**Background**

Research groups and pilot lines grow crystal layers on single wafers. They need silicon and refractory metals as well as easily evaporated materials in one clean vessel. We want a growth chamber for molecular beam epitaxy with two electron-beam sources. We expect to build 8 a year. It is a premium product: purity and uptime come before cost.

**Goals**

- Hold 100 mm wafers face down, at up to 1,000 °C, even within 10 K, turning at 50 rpm or more.
- Reach 1 × 10⁻¹⁰ mbar after a bake at 200 °C. Whatever cannot stand the bake must come off, or stay out of the heat, without venting.
- Each electron-beam source: 5 kW and four materials of at least 8 cm³, changed under vacuum.
- Two heated cells, outgassed at 1,400 °C, and places for at least five more, all aimed within 5 mm of the wafer's centre.
- Cut off any source in use within 1 s. Read each electron-beam source's rate even while it is cut off.
- Show surface diffraction and both melts during growth.

**Constraints**

- Load lock: CF160, centred 1,204 mm above the floor. Its fork moves only horizontally and brings the wafer in a 116 mm ring carrier, up to 2 mm off centre.
- Space: 2.8 × 1.7 m, 2.5 m high; 900 kg at most. The service crane's hook reaches 4 m.
- Flanges to ISO 3669 and ISO 2861.
- Supplies: −10 kV, 0.5 A per electron-beam source; 50 V, 45 A for the wafer; 40 V, 15 A per cell; 24 V; water at 3 bar, 4 l/min per circuit; air at 5 bar; liquid nitrogen at 1.5 bar. The separate rack may add other supplies.
- No seal that can be opened may part water from vacuum. No live high-voltage contact may be touchable.
- We have a general machine, sheet-metal and welding shop, with suppliers for casting, forging, moulding, large machining, ceramics, refractory metals, brazing, coating, springs and electronics.

The designer's answer:

**What vacuum, heat and vapour ask**

1. **Loads.** Air presses on the lid inside its 612 mm seal with π/4 × 0.612² × 101,325 = 30 kN. A black wafer face at 1,000 °C radiates 149 kW/m² × 0.00785 m² = 1.2 kW. Each hearth must shed up to 5 kW. Metal, ceramic and graphite, with no grease or paint, are the rule inside; the sweep coils' PTFE-covered wires are an exception.

2. **Gas load sets the pumps.** About 4 m² of warm, baked steel at a handbook 10⁻¹² mbar l/s per cm² gives 4 × 10⁻⁸ mbar l/s. A 500 l/s ion pump alone would hold 8 × 10⁻¹¹ mbar, too near the target. I add an 800 l/s cryopump behind a gate valve, and a titanium sublimator. Together the two main pumps give about 3 × 10⁻¹¹ before duct losses.

**Placing the sources round a face-down wafer**

3. **An upright vessel, with the electron-beam sources entering from the side.** Melts must lie level below the wafer. Entering through the floor loses: two CF250 flanges take 2 × 305 = 610 mm, and the shell is 596 inside. From the side, each melt lies 350 below the wafer and 206 off the axis.

4. **A 606 mm shell.** The pockets in use reach out to 206 + 19 = 225 mm from the axis. A 500 shell with the same cold wall would leave a radius of only 208. The wall is 5 mm of 316L. Hoop stress is only 0.101 × 303 / 5 = 6 MPa; the thickness is there against buckling and for about thirty openings.

5. **Eight cell ports on one cone, 42° from vertical.** All point at the wafer's centre. The wall is bored in one holding after floor and rim are welded on, so that those welds cannot shift the bores.

6. **Pumps behind, not below.** Gate valve and cryopump are 540 long and would just go under the floor, which lies 693 up. But flakes would fall onto the valve seat. A 200 mm duct leads back to the pumps, on its own light frame.

**Cold walls that can be lifted out**

7. **A separate nitrogen shroud.** Water-cooled panels would not freeze out residual water. Cooling the vessel wall itself would chill every gasket and window. The shroud is 316L, 480 inside, and hangs from the lid on three 25 × 1.5 pipes. A double skirt, fed through 72 drains, surrounds the sources; a copper pan closes it below.

8. **A copper wire seals the lid.** An elastomer ring lets gas through at this pressure. Forty-four M10 bolts at 13 kN press the wire with 572 kN / 1,923 mm = 297 N/mm.

**Heating a wafer that turns and drops**

9. **Fixed heater, turning ring.** A turning heater would need sliding contacts for 45 A in vacuum. The graphite element, 126 across, hangs still from a central stem. A hollow rotor turns round that stem on two dry bearings, through 20:96 gears, so the motor runs at 288 rpm for 60 rpm.

10. **The wafer moves down to the fork.** The fork cannot lift, so the whole rotor slides 25 mm on the stem. The pinion's teeth are 35 long and stay in mesh. The molybdenum cradle has a 35° cone that gathers the carrier. It is low toward the port, so that it can sink past the fork; there cone and play take 2.5 × tan 35° + 0.3 = 2.05 mm.

**Four melts and no water seal in vacuum**

11. **A sliding hearth.** A round hearth for four pockets would be about 105 across and would fit, but its shaft needs turning seals for water and vacuum. A straight copper hearth moves 126 mm, sealed by a welded bellows. Its shaft is brazed to it and carries the water to air unbroken. The water seals lie on the air side of the vacuum seal, with a weep hole between.

12. **Moving and cooling it.** The bellows (mean 45 mm) pulls with 161 N; a self-locking Tr8 × 2 screw with a hand wheel holds that. At 4 l/min, 5 kW warms the water by 5,000 / 279 = 18 K.

13. **The emitter hides from the melt.** It sits beside the hearth under a copper cover, and a magnet turns the beam through 270° into the pocket. Sweep coils centre the spot.

**Shutters that survive their work**

14. **Magnets through a blind tube.** A bellows good for 10,000 strokes, used once a minute for eight hours a day, lasts three weeks. Instead, a ring magnet outside a thin tube draws a ferritic rod inside. A lead of 24 mm at 10 turns a second gives 240 mm/s. One set screw frees the whole drive for a bake.

15. **A bay in each electron-beam source's shutter plate** lets a mass analyser see the vapour while the wafer does not.

**Making eight a year**

This volume pays for no moulds or dies of our own, only for simple mandrels: for the spun floor, pan and heater shells, and for deposited ceramics. Specialists weld the bellows from diaphragms that they stamp.

- Port tubes: sawn; those in the shell have their inner ends milled to it. Sockets take the scatter of stock tube.
- Shell and skins: rolled and seam welded. The steel of vessel and shroud is electropolished.
- Flanges: 316LN or 316L, turned, then milled for knife edges and holes.
- Hearths, beds, hearth covers and side shields: oxygen-free copper, milled or laser cut.
- Hot parts: tantalum and molybdenum, cut, milled, turned, bent or spun; boron nitride, deposited or turned; graphite, turned or milled, with the heater's slots cut by wire.
- Stand: S235 tube and plate, welded and powder coated.
- Drive housings and motor hoods: 6061, milled or from profile, anodised.
- Bought: pumps, valves, windows, gauges, analysers, diffraction gun, camera, feedthroughs, emitter filaments, sweep coils, motors, lead screws, bearings, magnets, gaskets and fasteners.

**Order of assembly**

1. Weld and coat the stand; fit feet and pump frame.
2. Weld, leak test and polish the vessel; bolt it down on three lugs.
3. Weld the shroud to the lid; lower both onto the wire.
4. Build the manipulator on the bench; lower it in.
5. Fit windows, gauges, valves and pumps.
6. Fit cells, shutters, diffraction gun and the two bench-built sources.
7. Fit flux analysers and camera; connect, bake, test.

**Check against the brief**

- 100 mm wafer: met; the pocket is 100.6.
- Carrier 2 mm off centre: not met yet; the cone takes 2.05 on its low side, which leaves almost nothing for play in the bearings and screw holes. The hangers' M4 screws in 4.5 holes can shift the cradle by 0.25, the lid's 0.4 of play in the rim by 0.2, and the yoke's 0.1 on the stem, over a guide of 122, by about 0.2. The bearings' 0.05 on the yoke, 55 apart, adds about 0.2 more. Even without the hangers' share, that asks for 2.6. So the cone must open to 45°, which takes 2.5 × tan 45° + 0.3 = 2.8, and the bore below it to 112, to pass the carrier's 106 step as far off centre; the cradle must be trued by turning the rotor as it is screwed on. The rest, under 0.2, must cover the bearings' own play, which is still to be worked out.
- 1,000 °C within 10 K: to be tested; I estimate 5 K at 2 kW, and 50 V × 45 A offers 2.25 kW.
- 50 rpm: met, 60.
- 10⁻¹⁰ mbar: to be tested; a separate pump cart must first rough the vessel through its own valve.
- Bake: met; shutter drives, lift column, home switch, valve pilots, plugs, hoses, camera and the instruments' electronics come off, and the rotary motors and the cryopump stand outside the heating tent.
- 5 kW beam: to be tested, as is 4 l/min at 3 bar through 4 mm water ways.
- Four materials of 8 cm³, changed under vacuum: met; 14.7 bare, 9.6 with a graphite liner.
- Cells at 1,400 °C: to be tested; I estimate 470 W, and 15 A through the filament's 2.5 Ω gives 560 W.
- Five more places: met, six. Three have no linear shutter port, so their cells must bring a shutter.
- Aim within 5 mm: to be tested after welding.
- Cut-off in 1 s: met; the longest stroke takes 100 / 240 = 0.42 s, which leaves 0.58 s for ramps.
- Rate while cut off: to be tested.
- Diffraction and melts in view: met, by screen and camera, and by two mirror elbows.
- Load lock port: met, CF160 at 1,204 mm.
- Flange standards: met by the CF and KF flanges. The lid's large wire-sealed flange and the three face-seal glands follow neither standard; the buyer must be asked to allow them, so this stays open.
- Supplies: met, apart from the water flow above; filaments, sweep coils, ion pump, sublimator, diffraction gun, camera and position switches take others from the rack, the cryopump needs a helium compressor, and venting needs dry nitrogen.
- Space: met, 2,520 × 1,460 × 2,230 mm.
- Mass: met, about 750 kg.
- Crane: met; the shroud needs 793 mm of lift, which brings the lid's top to 2,327.
- Water and vacuum: met; only solid metal, with its brazes and welds, parts them.
- High voltage: met at the electron-beam sources, provided the rack obeys the interlock, which opens after 7 mm of unplugging, with the contacts still 13 deep. The bought plugs of ion pump and diffraction gun are to be tested. Each must also carry an interlock contact that drops and earths its 7 or 15 kV supply before the live contacts part, which costs two more loops in the rack. The model that follows has neither these contacts nor the cradle's wider cone and bore yet, and both hold up its release.
- Cost: not costed.

Trade-offs and open risks: a leak in a hearth's braze would let water into the vacuum, so each is leak tested on the bench; the rack, which cuts the beam on loss of vacuum, must then shut off the water too. The beam spot may drift 4 to 6 mm as a source warms, and the sweep must correct it; whether it reaches that far has yet to be measured. The poles may reach 170 to 210 °C, and the coils' PTFE-covered leads pass through them; this is to be tested. There are over 1,600 pieces, many of them fasteners. Strength of the frame and the moving clearances still need trials.

design.py (build123d, millimetres) builds the pieces and their assembly, and ends with product, the parts list, where each made piece names the folder of its shop programs. Its other words: bodies: what moves as one, the first standing still; joins: how the copies of a body hold; joints: a tree, each at 0 in the pose drawn; stops: copies that meet at the end of a range; couples: gears, screws, belts and cables; springs: their two ends; order: each copy with the way it comes from, and how far; show: about six seconds of the product at work; yearly: how many are made in a year; spec: the ratings, loads, sizes and flows of such a product; drives: what moves each axis; tools: tool points with their payload; harnesses: wires and cables with their ends, holds and runs, cut to length. Part 1 of 7:

FILE: design.py
"""Molecular beam epitaxy growth chamber for 100 mm wafers: two electron-beam sources, eight cell ports, cryoshroud, pumps and stand."""

import math
from collections import namedtuple
from contextlib import contextmanager
from functools import cache

from build123d import *


# ---- Standard faces: CF knife-edge flanges (ISO 3669), KF25 and KF40 (ISO 2861)
Flange = namedtuple("Flange", "od thick bolts bolt hole circle recess knife gasket_bore tube wall")
CF16 = Flange(34, 7.5, 6, 4, 4.4, 27, 21.4, 18.3, 16, 19, 1.5)
CF40 = Flange(70, 12.7, 6, 6, 6.7, 58.7, 48.3, 41.9, 37, 40, 2)
CF63 = Flange(114, 17.5, 8, 8, 8.4, 92.2, 82.5, 77.2, 63.7, 70, 2)
CF100 = Flange(152, 20, 16, 8, 8.4, 130.3, 120.6, 115.3, 101.8, 108, 3)
CF160 = Flange(203, 22, 20, 8, 8.4, 181, 171.4, 166.1, 152.6, 156, 3)
CF200 = Flange(254, 24.5, 24, 8, 8.4, 231.8, 222.2, 216.9, 203.4, 206, 3)
CF250 = Flange(305, 26, 32, 8, 8.4, 284, 273.1, 267.5, 254, 256, 3)
KNIFE_TIP, KNIFE_FLOOR, KNIFE_BACK, KNIFE_ANGLE, KNIFE_ROOT = 0.65, 1.2, 0.3, 20, 0.5
LEAK_W, LEAK_DEEP = 2.5, 0.5  # two grooves let the test gas reach the gasket
GASKET_T, GASKET_PLAY, GASKET_EDGE = 2, 0.15, 0.4
FLANGE_EDGE = 0.8
TUBE_SEAT = 8  # a port tube ends this far behind the seal face
TAP_DEPTH = 12  # blind holes under the small flanges
KF40_OD, KF40_RECESS, KF40_DEPTH, KF40_RIM, KF40_BACK, KF40_HIGH = 55, 41.2, 2.5, 3, 15, 10
KF25_OD, KF25_RECESS, KF25_TUBE, KF25_BORE = 40, 26.2, 28, 24
FaceSeal = namedtuple("FaceSeal", "thread pitch bore bead proud nose nose_l male female nut nut_l tube")
FACE_SEAL = FaceSeal(22.23, 1.814, 10.2, 14.5, 0.4, 19.4, 4.8, 19, 14.2, 27, 22.4, 16)  # metal gasket face seal 1/2, 7/8-14 UNF
FACE_GASKET, FACE_HEX, BEAD_R = (19.8, 11.2, 0.7), (24, 8), 1
HEX_HEAD = {6: (10, 4), 8: (13, 5.3), 10: (16, 6.4), 12: (18, 7.5)}  # ISO 4017: across flats, height
HEX_NUT = {8: (13, 6.8), 10: (16, 8.4), 16: (24, 8)}  # ISO 4032; M16 is ISO 4035
CAP_HEAD = {3: (5.5, 2.5), 4: (7, 3), 5: (8.5, 4), 6: (10, 5), 8: (13, 6)}  # ISO 4762: head, key
PITCH = {3: 0.5, 4: 0.7, 5: 0.8, 6: 1, 8: 1.25, 10: 1.5, 12: 1.75, 16: 2}
FINE_PITCH, FINEST_PITCH, RELIEF_DEEP, RELIEF_WIDE = 1.5, 1, 1.5, 2  # the relief in pitches, its depth on diameter
CLEAR, HEAD_ROOM = {3: 3.4, 4: 4.5, 5: 5.5, 6: 6.6, 8: 9}, {3: 6, 4: 8}  # ISO 273 holes; counterbores
RUN, PRESS, WELD_FIT = 0.1, 0.04, 0.1  # on diameter: running clearance, interference, and least room in a weld socket
TUBE_SCATTER = 0.005  # of a stock tube's diameter, ISO 1127 D4
WALL_FIT = 0.3  # on diameter: each hole in a wall is bored to its own tube, as measured, with this much room
LIGHT_PRESS, HEAVY_PRESS = 0.03, 0.06  # interference of the small reamed seats, and of the yoke in its arm
VENT_D, SET_FLAT = 1.5, 0.5  # vent of a blind hole in vacuum; depth of the flat under a set screw
BARREL_D, BARREL_BORE, BARREL_L = 9, 4, 24  # in-line connector with a clamp screw for each rod

# ---- Stand
LEG_AZ = (45, 165, 285)
FOOT_R, FOOT_THREAD, FOOT_TOP = 577.4, 16, 153
FOOT_BELL = [(0, 0), (30, 0), (30, 8), (27, 15), (16, 27), (13, 40), (10, 43), (0, 43)]
FLOOR_PLATE, FLOOR_PLATE_T = 200, 12
BEAM, BEAM_WALL, BEAM_R, BEAM_Z = 80, 4, 292, 158
BEAM_TOP, BEAM_UNDER = BEAM_Z + BEAM / 2, BEAM_Z - BEAM / 2
BEAM_HOLE_PITCH, BEAM_THREAD, CORNER_R, CORNER_T, SLEEVE_D, SLEEVE_RELIEF = 178, 10, 632, 3, 28, 18
LEG_W, LEG_DEEP, LEG_WALL, LEG_LEAN = 50, 60, 3, 35
LEG_HOLES, LEG_HOLE_D = (388, 465), 9  # down the leg from the knee
POST_R, KNEE_Z, POST_TOP, POST_CAP_T = 252, 608, 681, 12
LUG_PAD, LUG_WALL, LUG_LEDGE, LUG_CORNER, LUG_BOLT, LUG_HOLE = (60, 58, 15), 6, 4, 8, 12, 13.5
BOND_BOLT, BOND_Z, BOND_RING_T, BOND_L = 6, 36, 1, 90  # the earth strap from a vessel lug to the stand
GUSSET_R, GUSSET_T, GUSSET_H, GUSSET_LIP, GUSSET_LIP_START = 349, 3, 284, 22, 12
GUSSET_FOOT, GUSSET_HEAD, GUSSET_TONGUE, GUSSET_NOTCH = 162, 64, 84, 205  # half widths; height of the notch's floor
GUSSET_WINDOW = [(-68, 36), (68, 36), (47, 98), (-47, 98)]
GUSSET_PITCH, GUSSET_ROW = 20, 132
REAR_Y, REAR_FOOT_X, REAR_POST_X = 721, 220, 165
SILL, SILL_Z, TIE_THREAD, POST_VENT = (490, 50, 12), 114, 8, 10
SILL_TOP = SILL_Z + SILL[2]
REAR_TOP, SADDLE_T, SADDLE_W, SADDLE_H = 1090, 10, 180, 65
TONGUE_AT, TONGUE_L, TONGUE_HOLE = [(-60, 0), (60, 0)], 20, 16  # the saddle's tongues drop into the rear rail, and keep its frame upright
TIE_W, TIE_T, TIE_END, TIE_SLOT_X, TIE_WINDOW = 220, 4, 755, 80, (98, 240, 540)
TIE_LIP, TIE_HOLE, TIE_PAD = (240, 50), 11, (220, 40, 12)  # the upturned end, and its tapped pad on the beam
TIE_AZ = LEG_AZ[0] + 60  # the rear beam faces this way
TIE_SEAT = BEAM_R + BEAM / 2 + TIE_PAD[2]
TIE_START = TIE_SEAT / math.cos(math.radians(TIE_AZ - 90))

# ---- Vessel
WAFER_Z = 1204
SHELL_R, WALL = 303, 5
SEAM_Z, CROWN_R, KNUCKLE_R = 811, 600, 60
CROWN_Z = SEAM_Z + math.sqrt((CROWN_R - KNUCKLE_R) ** 2 - (SHELL_R - KNUCKLE_R) ** 2)
LID_Z, LID_D, LID_T, LID_EDGE, RIM_SOCKET, RIM_PLAY = 1500, 666, 34, 1.5, 10, 1.2
LID_TOP = LID_Z + LID_T
LID_BOLTS, LID_CIRCLE, LID_HOLE = 44, 637, 11
WIRE_CIRCLE, WIRE_W, WIRE_T, WIRE_GROOVE = 612, 2.1, 1.5, 3  # a soft copper wire of 2, squeezed by a quarter with 13 kN a bolt
LID_PAD_D, LID_PAD_T, LID_BORE, LID_TAP = 250, 8, 200, 16
LID_SPIGOT = (2 * (SHELL_R - WALL) - 0.4, 570, 4)  # centres the lid in the rim
HOIST_R, HOIST_AZ, HOIST_THREAD = (225, 252), 40, 8  # pairs of tapped holes for the lifting brackets
LID_PORT_R, LID_PORT_Z = 214, 1586
MIRROR_AZ, LID_VIEW_AZ = (180, 270), (0, 90)
SOURCE_AZ = (307.5, 335, 2.5, 30, 60, 87.5, 115, 142.5)  # the places at the back mirror those in front
LARGE_SOURCE_AZ = (335,)
CELL_AZ = (142.5, 30)
BACK_AZ = SOURCE_AZ[4:7]  # spare ports with no shutter port, for cells that bring their own rotary shutter
SOURCE_TILT, SOURCE_THROW, LARGE_SOURCE_THROW = 42, 569, 555  # from the vertical; wafer to seal face
SHUTTER_R, SHUTTER_Z = 426, 1028
GUN_AZ, GUN_SPREAD, GUN_R, GUN_Z, GUN_OFFSET = 225, 14, 469, 855, 70  # the electron-beam sources
VIEW_AZ, VIEW_R = (270, 180), 345
SCREEN_AZ, SCREEN_R, SCREEN_Z = 315, 375, WAFER_Z - 4  # the diffracted beam leaves the wafer downward
RHEED_TILT, RHEED_THROW = 5.5, 375
QMS_SPREAD, QMS_R, QMS_Z, QMS_TILT = 69.5, 354, 1320, 11  # a flux analyser to each side of the electron-beam sources
TRANSFER_R = 428
SERVICE_R = 340
SERVICE_PORTS = {"Gas analyser": (45, 1268), "Ion gauge": (58, 1400)}  # azimuth, height
VENT_AZ, VENT_Z, BURST_Y, FACE_GLAND_L = 30, 1235, 660, 42  # vent valve on the shell, burst disc on the pump duct
ROUGHING_AZ, PIRANI_AZ, ROUGHING_Z = 100, 66, 1060
ANGLE_ARM, ANGLE_SEAT, ANGLE_TOP, POPPET, SPINDLE_D, SPINDLE_TURNS = 63, 40, 110, (42, 6), 12, 8  # the roughing valve
PYROMETER_AZ, PYROMETER_TILT = 5, 25  # its window stands inside the ring of cells, clear of what drops from the wafer

# ---- Cryoshroud
SHROUD_IN, SHROUD_OUT, SKIN, SHROUD_RING_T = 240, 275, 3, 6
SHROUD_Z, SHROUD_TOP, SKIRT_Z, SKIRT_T, ROOF_T = 1075, 1465, 800, 2, 3
ROOF_Z = SHROUD_TOP + SHROUD_RING_T - ROOF_T
WELL_IN, WELL_OUT, WELL_Z, BRIDGE_AZ, BRIDGE_Z = 105, 125, 1228, 45, 1436  # the cold well round the manipulator: outer radii of its skins, foot, pipe
SKIRT_IN, SKIRT_TOP, FOOT_T, PAN_T = 261, SHROUD_Z - SHROUD_RING_T, 3, 3  # the nitrogen fills the 10 between the two skirts, all round the sources
PAN_Z = SKIRT_Z - FOOT_T
DRAIN_D, DRAINS = 8, 72  # in the floor ring: the liquid runs down into the skirts, and its gas comes up
LARGE_SLEEVE_D = 94  # it leaves room to weld the shutter's sleeve over it
SLEEVE_PROUD = 1  # the port sleeves stand this far past each skin, for their welds
DIVIDER_IN, DIVIDER_T, DIVIDER_Z = 185, 3, (816, 1000)  # inner edge; thickness; foot and knee
LN2_AZ, LN2_TOP = (234.5, 337.5, 114.5), 1691
LN2_R = (SHROUD_IN + SHROUD_OUT) / 2
JACKET_D, LN2_PIPE_D, LN2_WALL, FEED_GAP = 38, 25, 1.5, 20

# ---- Pump line
DUCT_Z, DUCT_END, DUCT_PLATE_T, PUMP_VALVE_Y = 1270, 770, 8, 1135
ION_Y, ION_Z = 508, 1500
ION_BOX, ION_UNDER, ION_HIGH = (408, 332, 415), 60, 523
ION_GAP, ION_CORE, ION_STUDS, ION_BODY = 6, 204, (174, 276), (380, 220)
TSP_TUBE_X, TSP_TUBE_TOP = 63, 207
CRYO_PORT_R, REGENERATION_AZ, REGENERATION_Z = 88, -20, 330  # the cryopump's KF25 port
VALVE_FACE, VALVE_BORE, VALVE_SLAB, VALVE_HALF, VALVE_STROKE, VALVE_TAP = 70, 150, 27, 108, 160, 16
VALVE_RIBS, VALVE_BONNET, VALVE_TOP = (161, 234), 302, 350
PILOT, PILOT_OUTLET_X, AIR_PORT_X, FITTING_L = (60, 28, 14), 8, 54, 9
STAY_LOW, STAY_HIGH, STAY_W, STAY_T = (440, 1368), (345, 1486), 22, 8  # x and z of its bolts
STAY_LUG_T, STAY_LUG_H, STAY_LUG_L, STAY_BOLT = 10, 20, 40, 8

# ---- Windows and their flaps
KNOB_D, KNOB_BASE, KNOB_L, KNOB_NECK_D, KNOB_NECK_L, KNOB_ROOT = 32, 17, 82, 8, 23.5, (14, 6)  # root: across, long
KNOB_BORE, KNOB_SPIGOT_L, KNOB_SEAT_D, KNOB_FLARE = 6, 3, 9, 40  # the shaft runs 1 clear of the flange; the neck's spot face is flared for the weld
KNOB_SHAFT_D, KNOB_SHAFT_L, KNOB_FLAT, KNOB_FLAT_L, KNOB_PIN_R, FLAP_SWING, FLAP_T, WING_ANGLE = 4, 93, 1, 53, 11, 90, 1, 38
Flap = namedtuple("Flap", "rise knob half back root wing tip")  # shaft and knob off the axis; half its height and half its flat back; a wing's half root, length and half tip
FLAP = {CF100: Flap(45, 81, 43, 17, 40, 30, 17), CF63: Flap(28, 70, 27, 9, 24, 20, 12)}
ELBOW_RISE, ELBOW_ARM, ELBOW_BEND = 106, 114, 95
MIRROR_SLOPE, MIRROR_KNOB, MIRROR_D = 36, 71, 58
MIRROR_T, MIRROR_WEDGE = 4, 6  # its face slopes 42 degrees, which turns the window's axis onto the melt
GLASS = {CF100: 98, CF63: 66}
GLASS_Z, GLASS_T, GLASS_RIM, GLASS_CLIP = 9, 5, 3.5, (4, 5, 1.5)  # clip: wide, over the glass, thick

# ---- Diffraction camera, in the screen port's frame
HOOD_Z, HOOD_COLLAR, HOOD_END, HOOD_D, HOOD_NOSE_D, HOOD_WALL = 30, 55, 137, 184, 110, 4
HOOD_SCREWS = [(-12, -83), (12, -83)]
RAIL_Y, RAIL_AF, RAIL_L, RAIL_BRACKET_T = -110, 34, 274, 8
RAIL_CAP_L, RAIL_CAP_HOLLOW, RAIL_CAP_STUD = 18, (28, 12), 12
SLIDER_Z, SLIDER_T, SLIDER_PAD, BALL_KNOB_AZ = 232, 5, (44, 30), 45
BALL_FOOT = SLIDER_T + 1  # the ball head's stud bears on the slot's floor before its foot seats, and so locks the slider
SLOT_DEPTH, SLOT_NECK, SLOT_W, SLOT_LIP, SLOT_PLAY, RAIL_THREAD, RAIL_TAP = 9, 9, 15, 4, 0.4, 8, 16
LENS_D, LENS_FRONT, LENS_BODY, LENS_RINGS, LENS_END, LENS_BARREL_D, LENS_FOOT = 60, 163, 244, 275, 295, 28, 38
CAMERA_W, CAMERA_L = 30, 44
C_MOUNT = (25.4, 0.794, 4)  # 1-32 UN: diameter, pitch, length
LENS_MOTOR, LENS_LEAD, CAMERA_PLUG, CAMERA_PLUG_L = (172, 214), (20, -33), (7, 3), 34

# ---- Analysers and diffraction gun
QMS_ADAPTER, QMS_NECK_D, QMS_COLLAR, QMS_BOX_Z, QMS_BOX_L, QMS_LOBE_R, QMS_CASE_T, QMS_ROLL = 41, 44, (56, 22), 51, 167, 37, 1.5, 8  # collar: across, from
QMS_PROBE_D, QMS_PROBE_L, QMS_PLUG, QMS_WINDOW_D, QMS_WINDOW_Z = 32, 200, (38, 45), 20, -142  # the beam crosses the ion source at the window
PROBE_JACKET_D, PROBE_JACKET_BORE, PROBE_JACKET_ENDS, PROBE_SHIELD_ENDS, PROBE_TURN_Z = 50, 47, (-124, 4), (-162, 10), -114
PROBE_WAY, PROBE_FEED_D, PROBE_FEED_Z, PROBE_FEED_RISE = (10, 3), 3, 6.5, 14  # water grooves: wide, deep; the slanted holes that feed them
WATER_STUB_R, WATER_STUB_L, WATER_STUB_SOCKET, WATER_STUB_WELL = 51, 22, 2, 6
RHEED_BODY = [(0, 17.5), (30, 17.5), (30, 62), (37, 62), (37, 118), (56, 118), (56, 128), (52, 128), (52, 252), (55, 252), (55, 290), (50, 296), (0, 296)]
RHEED_PLUG_Z, RHEED_PLUG_LEAN = 172, 16

# ---- Linear shutter drive: z outward from its seal face, y toward the motor
Drive = namedtuple("Drive", "name flange housing stroke reach blade")  # blade: wide, long, thick
CELL_DRIVE = Drive("Cell", CF63, 181, 100, 296, (54, 68, 2))
GUN_DRIVE = Drive("Gun", CF40, 129, 88, 377, (105, 89, 1))  # open, it leaves the melt in sight of the mirror
NOSE_Z, HOUSING_Z, HOUSING, HOUSING_ROOM, HOUSING_SCREW_X = 35, 42, (74, 37), (58, 31), 33
THIMBLE_D, THIMBLE_BORE, THIMBLE_SEAT, THIMBLE_NECK, ROD_D, ROD_FLAT = 16, 14, 20, 30, 8, 2.5
THIMBLE_SHOULDER, THIMBLE_END, NOSE_HUB_Z, NOSE_SCREW = 8, 7, 25, 5
MAGNET = (26, 16.4, 26)  # two-pole Halbach ring: it pushes the slug with 16 N, and pulls with 25; dry friction and speeding up take 4 N
SLUG_Z, SLUG_L, SLUG_FLAT, ROD_PLAY, GUIDE_L, GUIDE_LAND_Z = 47, MAGNET[2], 6, 0.2, 120, 16
SCREW_X, SCREW_D, JOURNAL_D, BUSH_D, SHUTTER_LEAD, NUT_D, NUT_L, NUT_SEAT = 21, 8, 6, 10, 24, 12, 15, 10
BLADE_TAB, BLADE_TAB_W, BLADE_SCREWS = 24, 12, (6, 16)
BLADE_SHOULDER, BLADE_BAY, BLADE_CORNER = (46, -34), [(-11, -47), (4, -33), (4, -16)], 4  # a source's blade: its corner on the wafer's side, and the bay that the analyser looks through
CAP_OUTLINE = [(-41, -20), (41, -20), (41, 22), (31, 79), (-31, 79), (-41, 22)]
CAP_DEEP, CAP_WALL, CAP_EDGE, BACK_T, BACK_LIP, CAP_SCREW_Y, CAP_TAP = 37, 2.5, 1, 10, 3, (-10, 26, 69), 9
DEEP_CORNER = 5.5  # upright inside corners of the deep milled pockets
PULLEY_D, PULLEY_L, PULLEY_ROUND, BELT_L, BELT_W, BELT_T = 18.6, 16, 60, 166, 6, 1.2  # GT2, 30 teeth
PULLEY_Z, PULLEY_RELIEF, SCREW_FLOAT = BACK_T + RUN, (22, 1), 1.5  # the pulley is clamped on a feeler gauge against its bush, which alone locates the screw
ROOM_CORNER, PEG_HIGH = 3, 2  # pegs in the housing's corners centre nose and motor plate
BELT_SPAN, BELT_SET = (BELT_L - PULLEY_ROUND) / 2, 0.5  # the motor shifts this far each way to tension the belt
MOTOR_Y = math.sqrt(BELT_SPAN ** 2 - SCREW_X ** 2)
MOTOR_W, MOTOR_L, MOTOR_PITCH, MOTOR_HOLE, MOTOR_PILOT, MOTOR_SHAFT = 57, 56, 47.14, 5.1, 38.1, (6.35, 24)  # NEMA 23
MOTOR_HOOD_L, MOTOR_HOOD_SCREWS, SOCKET_PAD, HOOD_SHOULDER = 37, [(-23, 0), (23, 0)], 3, 6
SOCKET_D, SOCKET_IN, SOCKET_OUT, SOCKET_BACK, SOCKET_PINS = 12, 6, 13, 14, (6, 8)  # M12 hybrid, IEC 61076-2-113; its pins on one circle
MOTOR_HOOD_WALL, MOTOR_HOOD_ROOM, HOOD_BAY, HOOD_BAY_Y = 3, 34, 12, -11.5
MAGNET_Z, CARRIAGE_PLAY, CARRIAGE_SIDE, CARRIAGE_FLOOR = SLUG_Z + SLUG_L / 2, 0.2, -14.5, 2
BOARD_T, BOARD_PLAY, BOARD_X, BOARD_GROOVE, HALL_PAST = 1.6, 0.2, -18.2, 1, 12  # the Hall switches trip about 2 before each stop
WIRE_HOLE, WIRE_X, WIRE_BACK = 5, -23, 16  # the board's wires rise into the hood this far behind the motor
GROMMET_D, GROMMET_HOLE, GROMMET_BORE, GROMMET_T, GROMMET_SEAT = 9, 6, 4, 1.5, 11  # its lips and the spot-faced wall are equally thick

# ---- Effusion cell: depths from its seal face
CELL_STEM_D, CELL_SOCKET, CELL_NECK_D, CELL_STEM_BORE, CELL_STEM_L, CELL_LIP, CELL_PLUG_D = 30, 4, 22, 19, 30, (34, 6), 24  # lip: across, thick
CELL_ROD_D, CELL_ROD_R, CELL_ROD_AZ, CELL_ROD_TAP = 5, 13, (0, 120, 240), 8
CELL_HEAD, CELL_SCREW_SEAT, CELL_BASE, CELL_DECK, CELL_MOUTH = 162, 169, 170, 175, 285
OUTER_SHIELD_D, INNER_SHIELD_D, FOIL = 38, 35, 0.5
BASE_SHIELDS, BASE_PITCH, BASE_SPACER_D, CELL_LEAD_HOLE, CELL_COUPLE_HOLE, TAIL_SINK = 3, 4, 33, 3.2, 1.8, 3.6
FILAMENT_SEAT, FOOT_RING, CELL_RINGS, CELL_RING_T, WIRE_ROOM = CELL_DECK + BASE_SHIELDS * BASE_PITCH, 196, (251, 274), 2, 1.2
FILAMENT_D, FILAMENT_CIRCLE, FILAMENT_LEGS, FILAMENT_TOP, FILAMENT_LIP, FILAMENT_BEND = 0.8, 29.5, 24, 280, 245, 1.9
RING_LEGS, FOOT_LEGS = 2, 4  # the legs that share a slot in the upper rings, and in the foot ring
CELL_PIN_D, CELL_PIN_R, CELL_PIN_AZ, CELL_PIN_END, CRIMP_L = 3, 6, 60, CELL_HEAD - 4, 8  # each pin's barrel faces a gap between two rods
CRUCIBLE_D, CRUCIBLE_L, CRUCIBLE_WALL, CRUCIBLE_PLAY = 24, 84, 1, 1

# ---- Electron-beam source: places on its flange, and heights over the flange's outer face
GUN_SHUTTER_AT, HEARTH_AT, HV_AT, WATER_AT, EARTH_AT = (0, 84), (0, -27), (0, -100), (-82, -20), (91, 54)
SWEEP_AT, SPARE_AT, YOKE_FLAT, YOKE_TAP = (64, -21), [(100, 14), (62, 26)], 1.2, 8
INDEX_D, INDEX_BORE, INDEX_THREAD, INDEX_THREAD_L, INDEX_Z, INDEX_END = 70, 60, 62, 10, 70, 390
INDEX_CAP_T, WHEEL_T, CRANK_R, CRANK_D, CRANK_L, WHEEL_HOLE = 10, 18, 26, 12, 24, (4, 8)
STOP_SKIRT = (58, 44)  # on the cap: the crosshead's outer stop
INDEX_LEAD, INDEX_BUSH_D, WHEEL_SOCKET, CRANK_SHANK, CRANK_SHANK_L, CROSSHEAD_SOCKET, NUT_BOSS = 2, 12, 12, 8, 14, 6, 32
WHEEL_Z, SLIDE_PLAY = INDEX_END + INDEX_CAP_T + 2 + RUN, 0.6  # side play of the hearth in its way, and of the elbows in their slots
INDEX_SCREW_END = WHEEL_Z + WHEEL_SOCKET - 1.5 * FINEST_PITCH
INDEX_NECK_D, INDEX_COLLAR_T, FLUTE_D, FLUTES, FLUTE_CIRCLE, FLUTE_L = 40, 12, 3, 36, 71.4, 8
PISTON_Z, PISTON_L, ELBOW_AZ, ELBOW_D, ELBOW_HIGH, SIGHT_SLOT = 330, 30, (-28, 208), 10, 36, (245, 7)
ELBOW_Z, ELBOW_OVERRUN = PISTON_Z + PISTON_L / 2, 3  # the elbows never reach the ends of their slots
MARK_Z, MARK_W, MARK_DEEP, SIGHT_D, SIGHT_AZ = PISTON_Z + 25, 1.1, 0.5, 4, 26  # a pocket is under the beam when the crosshead's mark stands in the hole at its tick
SCALE_AZ, SCALE_ENDS, SCALE_W, SCALE_SEAT, SCALE_T, SCALE_SCREWS, SCALE_STUD, TICK_L = 45, (98, 370), 18, 34, 3, (108, 360), 282, 7
HV_GUARD_D, HV_GUARD_Z, HV_GUARD_END, HV_GUARD_GROOVE, HV_CAP_T, GLAND_BORE, GLAND_L = 72, 30, 199, (70, 50, 53), 3, 14, 76
HV_BOSS, HV_BOSS_L, HV_BOSS_DIMPLE, HV_GUARD_BORE, HV_CAP_SEAT, HV_CAP_SPIGOT, GLAND_THREAD = 40, 14, (7, 2), 62, 66, 10, 20  # dimple: across, deep
HV_INSERT_Z, HV_TERMINAL_Z, HV_CAP_SCREW_AZ, GUARD_SCREW_AZ, INTERLOCK_AZ, INTERLOCK_THREAD = 130, 140, (180, 270), 270, 225, 8
EARTH_THREAD, EARTH_HEX, EARTH_L, EARTH_TAP = 8, 14, 70, 5
SHAFT_D, SHAFT_WAY, WATER_BORE, WATER_R, SCREW_ROOM = 32, 35, 4, 9, 8.5  # the shaft touches neither port, neck nor bellows
HEARTH_BELLOWS = (55, SHAFT_WAY)
C_SEAL, C_SEAL_SEAT, SHAFT_SEAL = (7.2, 4.6), (7.4, 1.2), (31.8, 28.6)  # metal C-seals on the shaft's outer end: SEMI F86 for the water, with its counterbore, and one for the vacuum
SHAFT_SCREW_R, SHAFT_SCREW_AZ, SHAFT_TAP, WEEP_D, WEEP_AT = 10.5, (30, 150, 270), 13, 3, (12.5, 300)  # weep hole: radius, azimuth
# depths from the seal face
POCKETS, POCKET_PITCH, POCKET_D, POCKET_DEEP, POCKET_DRAFT, BEAM_SPOT = 4, 42, 37.6, 17, 15, 275  # 15 cc pockets
HEARTH_STROKE = (POCKETS - 1) * POCKET_PITCH
LINER_WALL = 2.4
HEARTH_W, HEARTH_TOP, HEARTH_UNDER, HEARTH_ENDS, PLUG_T, WATER_TURN = 50, -1, -45, (112, 302), 3, (23, 7)
SPIGOT_D, SPIGOT_L, HEARTH_SOCKET = 27, 10, 8  # shaft and plug are brazed into like seats
SHOE_ENDS, SHOE_REBATE, SHOE_CORNER, SHOE_SCREWS, SHOE_TAP = (132, 282), 2, 6, (160, 254), 9
BED_TOP, BED_T, BED_W, BED_L, BED_GROOVE, GROOVE_START, BED_REBATE, BED_TAP = -48, 30, 90, 432, 4, 124, 15, 15  # the rebate clears the port
BRACKET_T, BED_LAP, LAP_Y, LAP_PITCH, DOWEL = 20, (50, 110), -66, (66, 36), (6, 24)  # the bed laps under its bracket between these depths
COVER_HALF, COVER_UNDER, COVER_T, COVER_START, COVER_HOLE, COVER_CORNER, COVER_SCREW_PITCH = 28, 1, 8, 128, 40, 5, 110
# The beam leaves the filament toward +x, under the cover's wing, and the field turns it through 270 degrees into the pocket
POLE_T, POLE_GAP, POLE_X, POLE_TOP, POLE_CORNER, DEFLECTOR = 10, 80, (30, 100), 39, 20, (20, 15)
POLE_SCREW, POLE_TAP, BEAM_ROOM, MAGNET_PLAY, KEY_HOLE = (70, -38), 11, (92, 30), 0.5, 5  # the beam's room in the pole block: back, wide
EMITTER_ROOM = POLE_GAP - 4
ANODE_X, ANODE_W, ANODE_FOOT, ANODE_T, ANODE_TOP, ANODE_SLIT, ANODE_SCREW_X = (30, 60), 44, 8, 4, -8, 9, 52
EMITTER_X, EMITTER_HALF, STANDOFF, CATHODE, CATHODE_GAP = 38, 14, (16, 18), (17, 32, 14), 4
CATHODE_Y, CATHODE_FACE = BED_TOP + STANDOFF[1], ANODE_X[0] + CATHODE[0]
CATHODE_HOLE, CATHODE_KEY, CATHODE_KEY_X, CATHODE_KEY_SEAT = 4.2, (4, 16), 35, 6.5
FORMER, FORMER_SLOT, FORMER_SCREWS, FORMER_TAP, FORMER_RELIEF = (54, 18, 5), 6, (15, 22), 8, 1
FILAMENT_X, FILAMENT_Y, FILAMENT_COIL, FILAMENT_SPAN, LEG_HOLE, LEG_DEPTH = 49.5, CATHODE_Y + CATHODE[2] / 2, (3.5, 10), 14, 1, 6
SLIT_Y = FILAMENT_Y + 1  # the beam has begun to bend
HV_PIN_X, HV_PIN_D, HV_PIN_L, HV_PIN_OUT, HV_INSULATOR = 8, BARREL_BORE, 70, 125, (13, -45, 105)
HV_LEAD_HALF, HV_LEAD_KNEE, HV_LEAD_BEND, HV_LEAD_HOLE = 30, -95, 12, 14
SWEEP_X, SWEEP_Y, SWEEP_W, SWEEP_WINDOW, SWEEP_OUTLET, SWEEP_HOLE = (62, 100), (-10, 24), POLE_GAP - 2, (90, 24), (76, -1), 10  # window: back, wide
SWEEP_SCREWS, SWEEP_TAP = [(71, -21), (71, 21)], 14
SWEEP_PIN_L, SWEEP_PIN_CIRCLE = 40, 8
LOOP_D, LOOP_R, LOOP_OUT, LOOP_TURN, SIDE_SHIELD = 6, 10, 85, 340, (190, 335, 16)  # shield: from, to, thickness
LOOP_CLAMP, LOOP_SCREWS, LOOP_GAP = (130, 34, 8), (-40, 0, 40), 1  # the gap between shield and clamp lets the screws bed the tube into its grooves
SHIELD_X, CLAMP_Z = WATER_AT[0] + LOOP_GAP / 2, -sum(SIDE_SHIELD[:2]) / 2

# ---- Manipulator: places on its flange; heights in the product
HEAD_Z = LID_TOP + LID_PAD_T
HEAD_TOP = HEAD_Z + CF200.thick
GEAR_MODULE, PINION_TEETH, WHEEL_TEETH, BACKLASH = 1, 20, 96, 0.3  # the dry mesh keeps some play with its centres 0.3 off
SPIN_AT = (-GEAR_MODULE * (PINION_TEETH + WHEEL_TEETH) / 2, 0)
MAIN_SHUTTER_AT, LIFT_AT, MAIN_SWING = (65, 65), (-10, 70), 120
MAIN_AZ = math.degrees(math.atan2(MAIN_SHUTTER_AT[1], MAIN_SHUTTER_AT[0]))
SPIN_MOTOR, SHUTTER_MOTOR, LIFT_MOTOR_L, SMALL_MOTOR_W, SMALL_MOTOR_PITCH = (108, 161), (142, 182), 23, 42, 31  # NEMA 17
SMALL_HOOD_L, SMALL_HOOD_ROOM, LIFT_HOOD_OVERHANG = 29, 34, 10
SMALL_HOOD_SCREWS = [(s * SMALL_MOTOR_PITCH / 2, s * SMALL_MOTOR_PITCH / 2) for s in (-1, 1)]
STUB_D, STUB_L, STUB_GRIP, HUB_D, HUB_ROOM = 6, 45, 12, 14, 3  # the rotary drives' vacuum shafts
SPIN_STUB_D, PINION_HUB_D = 8, 16  # the rotation drive has a stouter shaft for its overhanging pinion
LIFT_STROKE, LIFT_BELLOWS, LIFT_BASE, LIFT_CUP, COLUMN_H, COLUMN_WALL, LIFT_LEAD = 25, (18, 9), 10, (62, 98), 110, 5, 2
COLUMN, COLUMN_ROOM, COLUMN_SCREW_X, CUP_FLOOR, SMALL_MOTOR_PILOT = (53, 46), (48, 42), 36, 2, 22
LIFT_MAGNET, LIFT_MAGNET_R, LIFT_MAGNET_Z, LIMIT_PAST = (4, 3), 5.7, 76, 1  # in the rod's cup; the limit switches stand just past its travel
LIMIT_BOARD, LIMIT_SCREWS, LIMIT_BOSS, LIMIT_HOLE, LIMIT_PLUG, LIMIT_INLET = (40, 60), [(-9, -24), (9, 24)], (7, 5), 3.2, (14, 10), (-10, 6)
STEM_D, STEM_WALL, STEM_END, STEM_SOCKET = 30, 3, 1258, 6
FLAG_R, FLAG, HOME_AT, HOME_WELL_D, HOME_GAP, HOME_FLOOR, HOME_THREAD = 40, (8, 4), (44, 0), 12, 1.5, 1.5, 8  # the magnet is under the switch when the cradle faces the transfer port
YOKE_SEAT, YOKE_COLLAR, YOKE_RING, YOKE_ARM_W, WHEEL_SEAT, BEAD_ROOM = 44, 48, 58, 20, 58, 6
YOKE_Z, YOKE_T, BEARING, BEARING_Z, BEARING_FLOAT = 1500, 12, (40, 52, 7), (1423, 1478), 0.2  # the rotor hangs on the lower bearing, and the upper floats
BEARING_PLAY = 0.05  # on diameter: room for the hot bronze yoke to grow in the bearings' inner rings
ROTOR_D, ROTOR_Z, ROTOR_FLANGE_T, GEAR_W = 62, 1290, 5, 8
RING_NUTS, RING_NUT_T = 2, 4  # the second locks the first
YOKE_THREAD_L = RING_NUTS * RING_NUT_T
ROTOR_TOP, COLLAR_Z = BEARING_Z[1] + BEARING[2], BEARING_Z[0] - YOKE_THREAD_L - LIFT_STROKE
NOTCH_D, NOTCH_CIRCLE, ROTOR_WINDOW, COLLAR_T, HANGER_D, HANGER_TAP = 5, 50, 8, 10, 7, 10
HOME_Z = ROTOR_TOP + FLAG[1] + HOME_GAP - HEAD_TOP
HANGER_R, HANGER_AZ, CRADLE_D, CRADLE_Z, CRADLE_T, CRADLE_GATE, CRADLE_GAP = 77, (90, 180, 270), 164, WAFER_Z, 7, (4.5, 4), 50  # gate: from x, sill
CRADLE_BORE, CRADLE_PLAY, CRADLE_CONE = 110.5, 0.6, 35  # the cone gathers a carrier that comes 2 off centre
WAFER_D, WAFER_T, WAFER_FLAT, CARRIER_D, CARRIER_LEDGE, CARRIER_T, CARRIER_STEP = 100, 0.525, 32.5, 116, 1, 4.5, (106, 1.5)  # SEMI M1
HEATER_D, HEATER_Z, HEATER_T, HEATER_SLOT, HEATER_BRIDGE = 126, 1216, 2, 2, 8
HEATER_SLOTS = (7, 17, 27, 37, 47, 56)  # the narrow outer track runs hotter, which holds the wafer within 5 K
TERMINAL_Y, TERMINAL_X, TERMINAL_ROOM, STRAP_T, STRAP_Z = (4, 12), 59.4, 11.5, 3, (1237, 1249)  # the element's legs, and the straps that feed them
LEAD_X, LEAD_D, LEAD_PIN_L, COUPLE_Y, HEATER_HOLE, LEAD_GUIDE_L = 6, 6, 30, HEATER_SLOTS[0], 3.2, 20
CAN, CAN_BORE, CAN_COLLAR, CAN_WINDOW, BACKING_D, BACKING_T = (142, 44.5, 3), 30.6, (41, 10), 8, 130, 2  # can: across, deep, corner; the hot stem grows 0.2 in its bore
SPIDER_T, SPIDER_HUB, SPIDER_BORE, SPIDER_ARM_W = 2, 52, 36, 14
STACK_Z = HEATER_Z + HEATER_T + BACKING_T + 1  # the backing has 1 of room, so that the element's legs follow the leads as the stem grows
SPACER_D, SPACER_L, SPACER_TAP, SPACER_VENT_Z = 16, STEM_END - FOIL - SPIDER_T - STACK_Z, 11, 18
SHIELD_BORES, SHIELD_STEP, SHIELD_CUP = (13, 10, 7), 4, (137, 19, 1.5)  # cup: across, deep, corner
LEG_BUSH, COUPLE_BUSH, COUPLE_HEAD, COUPLE_HOLE, BUSH_PLAY = (14, 16), (4, 2), (26, 2.5), 4.5, 1  # across and long; across and bore; across and thick
MAIN_BLADE_D, MAIN_BLADE_Z, MAIN_BLADE_T, MAIN_HEEL, WAIST_D, WAIST_ENDS = 150, 1166, 2, 4, 8, (20, 48)  # the waist's ends are heights over the plate


# ======== Features that the pieces share
ADD, CUT, KEEP = Mode.ADD, Mode.SUBTRACT, Mode.INTERSECT
HERE, FLIP = Location(), Rot(180, 0, 0)
ALONG_X, ALONG_Y = Rot(0, 90, 0), Rot(-90, 0, 0)  # turn z onto that axis


def sin(angle):
    return math.sin(math.radians(angle))


def cos(angle):
    return math.cos(math.radians(angle))


def tan(angle):
    return math.tan(math.radians(angle))


def polar(r, angle):
    return r * cos(angle), r * sin(angle)


def spots(at):
    """One place or a list of them, as locations."""
    return [p if isinstance(p, Location) else Pos(*p) for p in (at if isinstance(at, list) else [at])]


def circle_of(d, count):
    """A bolt circle whose holes straddle the x axis."""
    return [Rot(0, 0, (k + 0.5) * 360 / count) * Pos(d / 2, 0) for k in range(count)]


def square_of(x, y=None):
    return [Pos(i * x / 2, j * (y or x) / 2) for i in (-1, 1) for j in (-1, 1)]


def rod(d, z0, z1, at=HERE, mode=ADD):
    with Locations(*[p * Pos(0, 0, (z0 + z1) / 2) for p in spots(at)]):
        Cylinder(d / 2, abs(z1 - z0), mode=mode)


def bore(d, z0, z1, at=HERE):
    rod(d, z0, z1, at, CUT)


def block(x0, x1, y0, y1, z0, z1, at=HERE, mode=ADD):
    with Locations(*[p * Pos((x0 + x1) / 2, (y0 + y1) / 2, (z0 + z1) / 2) for p in spots(at)]):
        Box(abs(x1 - x0), abs(y1 - y0), abs(z1 - z0), mode=mode)


def raised(sketch, z0, z1, at=HERE, mode=ADD):
    for p in spots(at):
        extrude(p * Pos(0, 0, z0) * sketch, amount=z1 - z0, dir=Plane(p).z_dir, mode=mode)


def slab(w, h, z0, z1, r=0, at=HERE, mode=ADD):
    with BuildSketch() as plan:
        RectangleRounded(w, h, r) if r else Rectangle(w, h)
    raised(plan.sketch, z0, z1, at, mode)


def prism(points, z0, z1, r=0, inset=0, at=HERE, mode=ADD):
    with BuildSketch() as plan:
        Polygon(*points, align=None)
        if inset:
            offset(amount=-inset, kind=Kind.INTERSECTION)
        if r:
            fillet(plan.vertices(), r)
    raised(plan.sketch, z0, z1, at, mode)


def flats(across, z0, z1, sides=6, at=HERE, mode=ADD):
    with BuildSketch() as plan:
        RegularPolygon(across / 2, sides, major_radius=False, rotation=180 / sides)
    raised(plan.sketch, z0, z1, at, mode)


def slot(between, width, z0, z1, at=HERE, mode=CUT):
    with BuildSketch() as plan:
        SlotCenterToCenter(between, width)
    raised(plan.sketch, z0, z1, at, mode)


def turned(profile, mode=ADD, arc=360):
    """Revolves a list of (radius, z) about z."""
    with BuildSketch(Plane.XZ) as section:
        Polygon(*profile, align=None)
    revolve(section.sketch, Axis.Z, arc, mode=mode)


def cut_off(at):
    """Saws off what lies above the xy plane of that place."""
    block(-900, 900, -900, 900, 0, 900, at, CUT)


def sleeve(od, bore_d, z0, z1):
    with BuildPart() as piece:
        rod(od, z0, z1)
        bore(bore_d, z0, z1)
    return piece.part


def round_blank(d, thick, edge):
    with BuildPart() as blank:
        rod(d, 0, thick)
        if edge:
            chamfer(blank.edges().filter_by(GeomType.CIRCLE), edge)
    return blank.part


def relief(d, pitch, shoulder, way):
    """The groove in which an outside thread ends; way: the side of the shoulder on which it lies."""
    add(sleeve(d + 1, d - 1.5 * pitch, shoulder, shoulder + way * 2 * pitch), mode=CUT)


def weld_socket(d, mouth, floor, lead):
    """On the axis, its mouth toward -z."""
    turned([(0, mouth), (d / 2 + lead, mouth), (d / 2, mouth + lead), (d / 2, floor), (0, floor)], CUT)


def vent(z, reach):
    """A cross hole that lets the air out of a blind hole on the axis."""
    bore(VENT_D, 0, reach, Pos(0, 0, z) * ALONG_X)


def box_tube(w, h, wall, z0, z1, at=HERE):
    slab(w, h, z0, z1, 2 * wall, at)
    slab(w - 2 * wall, h - 2 * wall, z0, z1, wall, at, CUT)


@cache
def knife_room(cf):
    tip, wall = cf.knife / 2, cf.recess / 2
    with BuildPart() as room:
        with BuildSketch(Plane.XZ) as section:
            Polygon((0, 0), (wall, 0), (wall, KNIFE_TIP + (wall - tip) * tan(KNIFE_ANGLE)), (tip, KNIFE_TIP), (tip - KNIFE_BACK, KNIFE_FLOOR), (0, KNIFE_FLOOR), align=None)
            fillet(section.vertices().sort_by(Axis.Y)[-1], KNIFE_ROOT)
        revolve(axis=Axis.Z)
    return room.part


def knife_edge(cf, at=HERE):
    """The gasket recess, sunk toward +z of each place."""
    add([p * knife_room(cf) for p in spots(at)], mode=CUT)


def seal_face(cf, at=HERE):
    block(-cf.od, cf.od, -LEAK_W / 2, LEAK_W / 2, 0, LEAK_DEEP, at, CUT)
    knife_edge(cf, at)


def cf_disc(cf, at=HERE, tapped=False, edge=0):
    """A flange with its seal face on z = 0 and its body above."""
    add(at * round_blank(cf.od, cf.thick, edge))
    seal_face(cf, at)
    bore(cf.bolt if tapped else cf.hole, 0, cf.thick, [at * p for p in circle_of(cf.circle, cf.bolts)])


def cf_seat(cf, at, z, through, bore_d=None, depth=TAP_DEPTH):
    """Ports sunk in a plate's upper face at height z, with blind tapped holes."""
    faces = [p * Pos(0, 0, z) * FLIP for p in spots(at)]
    knife_edge(cf, faces)
    bore(bore_d or clear(cf), 0, through, faces)
    bore(cf.bolt, 0, depth, [face * p for face in faces for p in circle_of(cf.circle, cf.bolts)])


def clear(cf):
    return cf.tube - 2 * cf.wall


def tube_room(d):
    """The socket that takes any stock tube of that size."""
    return math.ceil(10 * d * (1 + TUBE_SCATTER) - 1e-6) / 10 + WELD_FIT


# ======== The ports: each frame lies on the seal face, z outward, y up
def radial(az, r, z, side=0, droop=0):
    return Rot(0, 0, az) * Pos(r, side, z) * Rot(0, 90 + droop, 0) * Rot(0, 0, 90)


def aimed(az, droop, throw):
    """A port that looks at the wafer's centre."""
    return radial(az, 0, WAFER_Z, droop=droop) * Pos(0, 0, throw)


def upright(az, r, z):
    return Rot(0, 0, az) * Pos(r, 0, z)


Port = namedtuple("Port", "tube cf frame depth")  # depth: from the seal face to well inside the wall
SOURCE_PORTS = {az: Port("Large source tube", CF100, aimed(az, 90 - SOURCE_TILT, LARGE_SOURCE_THROW), 190) if az in LARGE_SOURCE_AZ
                else Port("Source tube", CF63, aimed(az, 90 - SOURCE_TILT, SOURCE_THROW), 180) for az in SOURCE_AZ}
SHUTTER_PORTS = {az: Port("Shutter tube", CF63, radial(az, SHUTTER_R, SHUTTER_Z), 140) for az in SOURCE_AZ if az not in BACK_AZ}
GUN_PORTS = [Port(f"{name} gun tube", CF250, radial(GUN_AZ + s * GUN_SPREAD, GUN_R, GUN_Z, s * GUN_OFFSET), 400) for name, s in (("Left", -1), ("Right", 1))]
VIEW_PORTS = [Port("View tube", CF100, radial(az, VIEW_R, WAFER_Z), 60) for az in VIEW_AZ]
SCREEN_PORT = Port("Screen tube", CF100, radial(SCREEN_AZ, SCREEN_R, SCREEN_Z), 90)
RHEED_PORT = Port("Diffraction tube", CF63, aimed(SCREEN_AZ - 180, RHEED_TILT, RHEED_THROW), 90)
QMS_PORTS = [Port("Analyser tube", CF63, radial(GUN_AZ + s * QMS_SPREAD, QMS_R, QMS_Z, droop=QMS_TILT), 90) for s in (-1, 1)]
TRANSFER_PORT = Port("Transfer tube", CF160, radial(0, TRANSFER_R, WAFER_Z), 150)
SMALL_PORTS = {name: Port("Service tube", CF40, radial(az, SERVICE_R, z), 50) for name, (az, z) in SERVICE_PORTS.items()}
FLOOR_PORT = Port("Floor tube", CF63, aimed(PYROMETER_AZ, 90 - PYROMETER_TILT, SOURCE_THROW), 75)
VENT_PORT = Port("Face seal gland", FACE_SEAL, radial(VENT_AZ, SHELL_R - WALL + FACE_GLAND_L, VENT_Z), 50)
PIRANI_PORT = VENT_PORT._replace(frame=radial(PIRANI_AZ, SHELL_R - WALL + FACE_GLAND_L, ROUGHING_Z))
ROUGHING_PORT = Port("Service tube", CF40, radial(ROUGHING_AZ, SERVICE_R, ROUGHING_Z), 50)
BURST_PORT = Port("Face seal gland", FACE_SEAL, Pos(0, BURST_Y, DUCT_Z + clear(CF200) / 2 + FACE_GLAND_L), 50)
DUCT = Port("Pump duct", CF200, radial(90, DUCT_END, DUCT_Z), 500)
WALL_PORTS = [*SOURCE_PORTS.values(), *SHUTTER_PORTS.values(), *GUN_PORTS, *VIEW_PORTS, SCREEN_PORT, RHEED_PORT, *QMS_PORTS, TRANSFER_PORT, *SMALL_PORTS.values(), ROUGHING_PORT]
SEAM_PORTS = [*GUN_PORTS, *(SOURCE_PORTS[az] for az in LARGE_SOURCE_AZ)]  # these pass through shell and floor
LID_PORTS = {az: Port("Lid tube", CF63, upright(az, LID_PORT_R, LID_PORT_Z), LID_PORT_Z - LID_Z) for az in MIRROR_AZ + LID_VIEW_AZ}
SLEEVED = [("View sleeve", VIEW_PORTS[0]), ("View sleeve", VIEW_PORTS[1]), ("View sleeve", SCREEN_PORT._replace(frame=radial(SCREEN_AZ, VIEW_R, SCREEN_Z))),
           ("Diffraction sleeve", RHEED_PORT), ("Analyser sleeve", QMS_PORTS[0]), ("Analyser sleeve", QMS_PORTS[1]), ("Transfer sleeve", TRANSFER_PORT), ("Pump sleeve", DUCT)]
SKIRT_SLEEVED = [*(("Large source sleeve", port._replace(cf=CF63._replace(tube=LARGE_SLEEVE_D))) if az in LARGE_SOURCE_AZ else ("Source sleeve", port) for az, port in SOURCE_PORTS.items()),
                 *(("Shutter sleeve", port) for port in SHUTTER_PORTS.values())]
PILOT_SEAT = {"Transfer": Pos(33, 0, 78) * ALONG_X, "Pump": Rot(0, 0, -90) * Pos(41, 0, 206) * ALONG_X}  # on the cylinders' backs
ELBOW_WINDOW = Pos(0, 0, ELBOW_RISE) * Rot(0, ELBOW_BEND, 0) * Pos(0, 0, ELBOW_ARM)
ELBOW_KNOB = Pos(0, 0, ELBOW_RISE) * Rot(0, 90 - MIRROR_SLOPE, 0) * Pos(0, 0, MIRROR_KNOB)


# ======== Fasteners and seals
def make_hex_bolt(d, length):
    across, high = HEX_HEAD[d]
    with BuildPart() as bolt:
        flats(across, 0, high)
        turned([(0, 0), (across, 0), (across, high - across / 2 * tan(30)), (across / 2 - 0.2, high), (0, high)], KEEP)
        rod(d, -length, 0)
    return bolt.part

def make_lid_bolt():
    with BuildPart() as bolt:
        rod(22, 0, 2)
        flats(HEX_HEAD[10][0], 2, 9)
        rod(10, -80, 0)
    return bolt.part


def make_nut(d):
    across, high = HEX_NUT[d]
    with BuildPart() as nut:
        flats(across, 0, high)
        bore(d, 0, high)
    return nut.part


def make_cap_screw(d, length):
    head, key = CAP_HEAD[d]
    with BuildPart() as screw:
        rod(head, 0, d)
        rod(d, -length, 0)
        flats(key, 0.45 * d, d, mode=CUT)
    return screw.part


def make_vented_screw(d, length):
    with BuildPart() as screw:
        add(make_cap_screw(d, length))
        bore(d / 4, -length, d)
    return screw.part


def make_button_screw(d, length):
    rim, high = 0.95 * d, 0.55 * d
    with BuildPart() as screw:
        with BuildSketch(Plane.XZ):
            with BuildLine():
                dome = RadiusArc((0.4 * d, high), (rim, 0.1 * d), d)
                Polyline(dome @ 1, (rim, 0), (d / 2, 0), (d / 2, -length), (0, -length), (0, high), dome @ 0)
            make_face()
        revolve(axis=Axis.Z)
        flats(2 * d / 3, 0.2 * d, high, mode=CUT)
    return screw.part


def make_set_screw(d, length):
    with BuildPart() as screw:
        rod(d, -length, 0)
        flats(d / 2, -d / 2, 0, mode=CUT)
    return screw.part


def make_thumb_screw():
    """DIN 464, M3 x 6."""
    with BuildPart() as screw:
        turned([(0, -6), (1.5, -6), (1.5, 0), (3, 0), (3, 5), (6, 5), (6, 7.5), (0, 7.5)])
    return screw.part


def make_gasket(cf):
    tip, half, rim = cf.knife / 2, GASKET_T / 2, (cf.recess - GASKET_PLAY) / 2
    bite = half - KNIFE_TIP
    face = [(cf.gasket_bore / 2, half), (tip - KNIFE_BACK * bite / (KNIFE_FLOOR - KNIFE_TIP), half), (tip, KNIFE_TIP), (tip + bite / tan(KNIFE_ANGLE), half),
            (rim - GASKET_EDGE, half), (rim, half - GASKET_EDGE)]
    with BuildPart() as gasket:
        turned([(r, -z) for r, z in face] + face[::-1])
    return gasket.part


def make_face_seal_gasket():
    return sleeve(*FACE_GASKET[:2], 0, FACE_GASKET[2])


def make_grommet():
    with BuildPart() as grommet:
        rod(GROMMET_D, 0, GROMMET_T, [HERE, Pos(0, 0, -2 * GROMMET_T)])
        fillet(grommet.edges().filter_by(GeomType.CIRCLE), 0.4 * GROMMET_T)
        rod(GROMMET_HOLE, -GROMMET_T, 0)
        bore(GROMMET_BORE, -2 * GROMMET_T, GROMMET_T)
    return grommet.part


def make_blank(cf):
    with BuildPart() as blank:
        cf_disc(cf)
        chamfer(blank.faces().sort_by(Axis.Z)[-1].outer_wire().edges(), 1)
    return blank.part


def make_flanged_bush(d, od, collar, length):
    """ISO 2795; the length includes the collar."""
    with BuildPart() as bush:
        rod(collar, -2, 0)
        rod(od + LIGHT_PRESS, 0, length - 2)
        bore(d + RUN / 2, -2, length)
    return bush.part


# ======== Stand
def make_floor_plate():
    with BuildPart() as plate:
        slab(FLOOR_PLATE, FLOOR_PLATE, 0, FLOOR_PLATE_T, 10)
    return plate.part


def make_foot_base():
    with BuildPart() as base:
        turned(FOOT_BELL)
    return base.part


def make_foot_stud():
    with BuildPart() as stud:
        rod(FOOT_THREAD, FOOT_BELL[-1][1], FOOT_TOP - FLOOR_PLATE_T)
    return stud.part


def make_base_beam():
    """Along y, its outer side toward +x."""
    with BuildPart() as beam:
        box_tube(BEAM, BEAM, BEAM_WALL, -CORNER_R, CORNER_R, ALONG_Y)
        for s in (-1, 1):
            corner = Pos(-BEAM_R, 0) * Rot(0, 0, 60 * s)
            cut_off(corner * Rot(-90 * s, 0, 0))
            cut_off(corner * Pos(CORNER_R, 0) * ALONG_X)
            bore(SLEEVE_D, -BEAM, BEAM, corner * Pos(FOOT_R, 0))
        bore(BEAM_THREAD, -BEAM, BEAM, [Pos(0, k * BEAM_HOLE_PITCH) * ALONG_X for k in (-1, 0, 1)])
    return beam.part


def make_corner_cap():
    with BuildPart() as cap:
        slab(2 * (2 * BEAM_R + BEAM - CORNER_R) * tan(30), BEAM, 0, CORNER_T, 4)
    return cap.part


def make_foot_sleeve():
    with BuildPart() as bush:
        rod(SLEEVE_D - WELD_FIT, 0, BEAM)
        bore(FOOT_THREAD, 0, BEAM)
        bore(SLEEVE_RELIEF, BEAM / 2, BEAM)
    return bush.part


def make_leg():
    """Hangs down z from the knee."""
    length = (KNEE_Z - BEAM_TOP) / cos(LEG_LEAN)
    with BuildPart() as leg:
        box_tube(LEG_DEEP, LEG_W, LEG_WALL, -length - LEG_DEEP, LEG_DEEP)
        cut_off(Rot(0, LEG_LEAN / 2, 0))
        cut_off(Pos(0, 0, -length) * Rot(0, 180 + LEG_LEAN, 0))
        bore(LEG_HOLE_D, -LEG_W, LEG_W, [Pos(0, 0, -s) * ALONG_Y for s in LEG_HOLES])
    return leg.part


def make_leg_post():
    with BuildPart() as post:
        box_tube(LEG_DEEP, LEG_W, LEG_WALL, -LEG_DEEP, POST_TOP - POST_CAP_T - KNEE_Z)
        cut_off(Rot(0, 180 - LEG_LEAN / 2, 0))
    return post.part


def bond_seat(z, side=1):
    """On the side of a lug or a post cap, z outward."""
    return Pos(0, side * LEG_W / 2, z) * Rot(-90 * side, 0, 0)


def make_post_cap():
    with BuildPart() as cap:
        slab(LEG_DEEP, LEG_W, -POST_CAP_T, 0, 2 * LEG_WALL)
        bore(LUG_BOLT, -POST_CAP_T, 0)
        bore(BOND_BOLT, -TAP_DEPTH, 0, bond_seat(-POST_CAP_T / 2))
    return cap.part
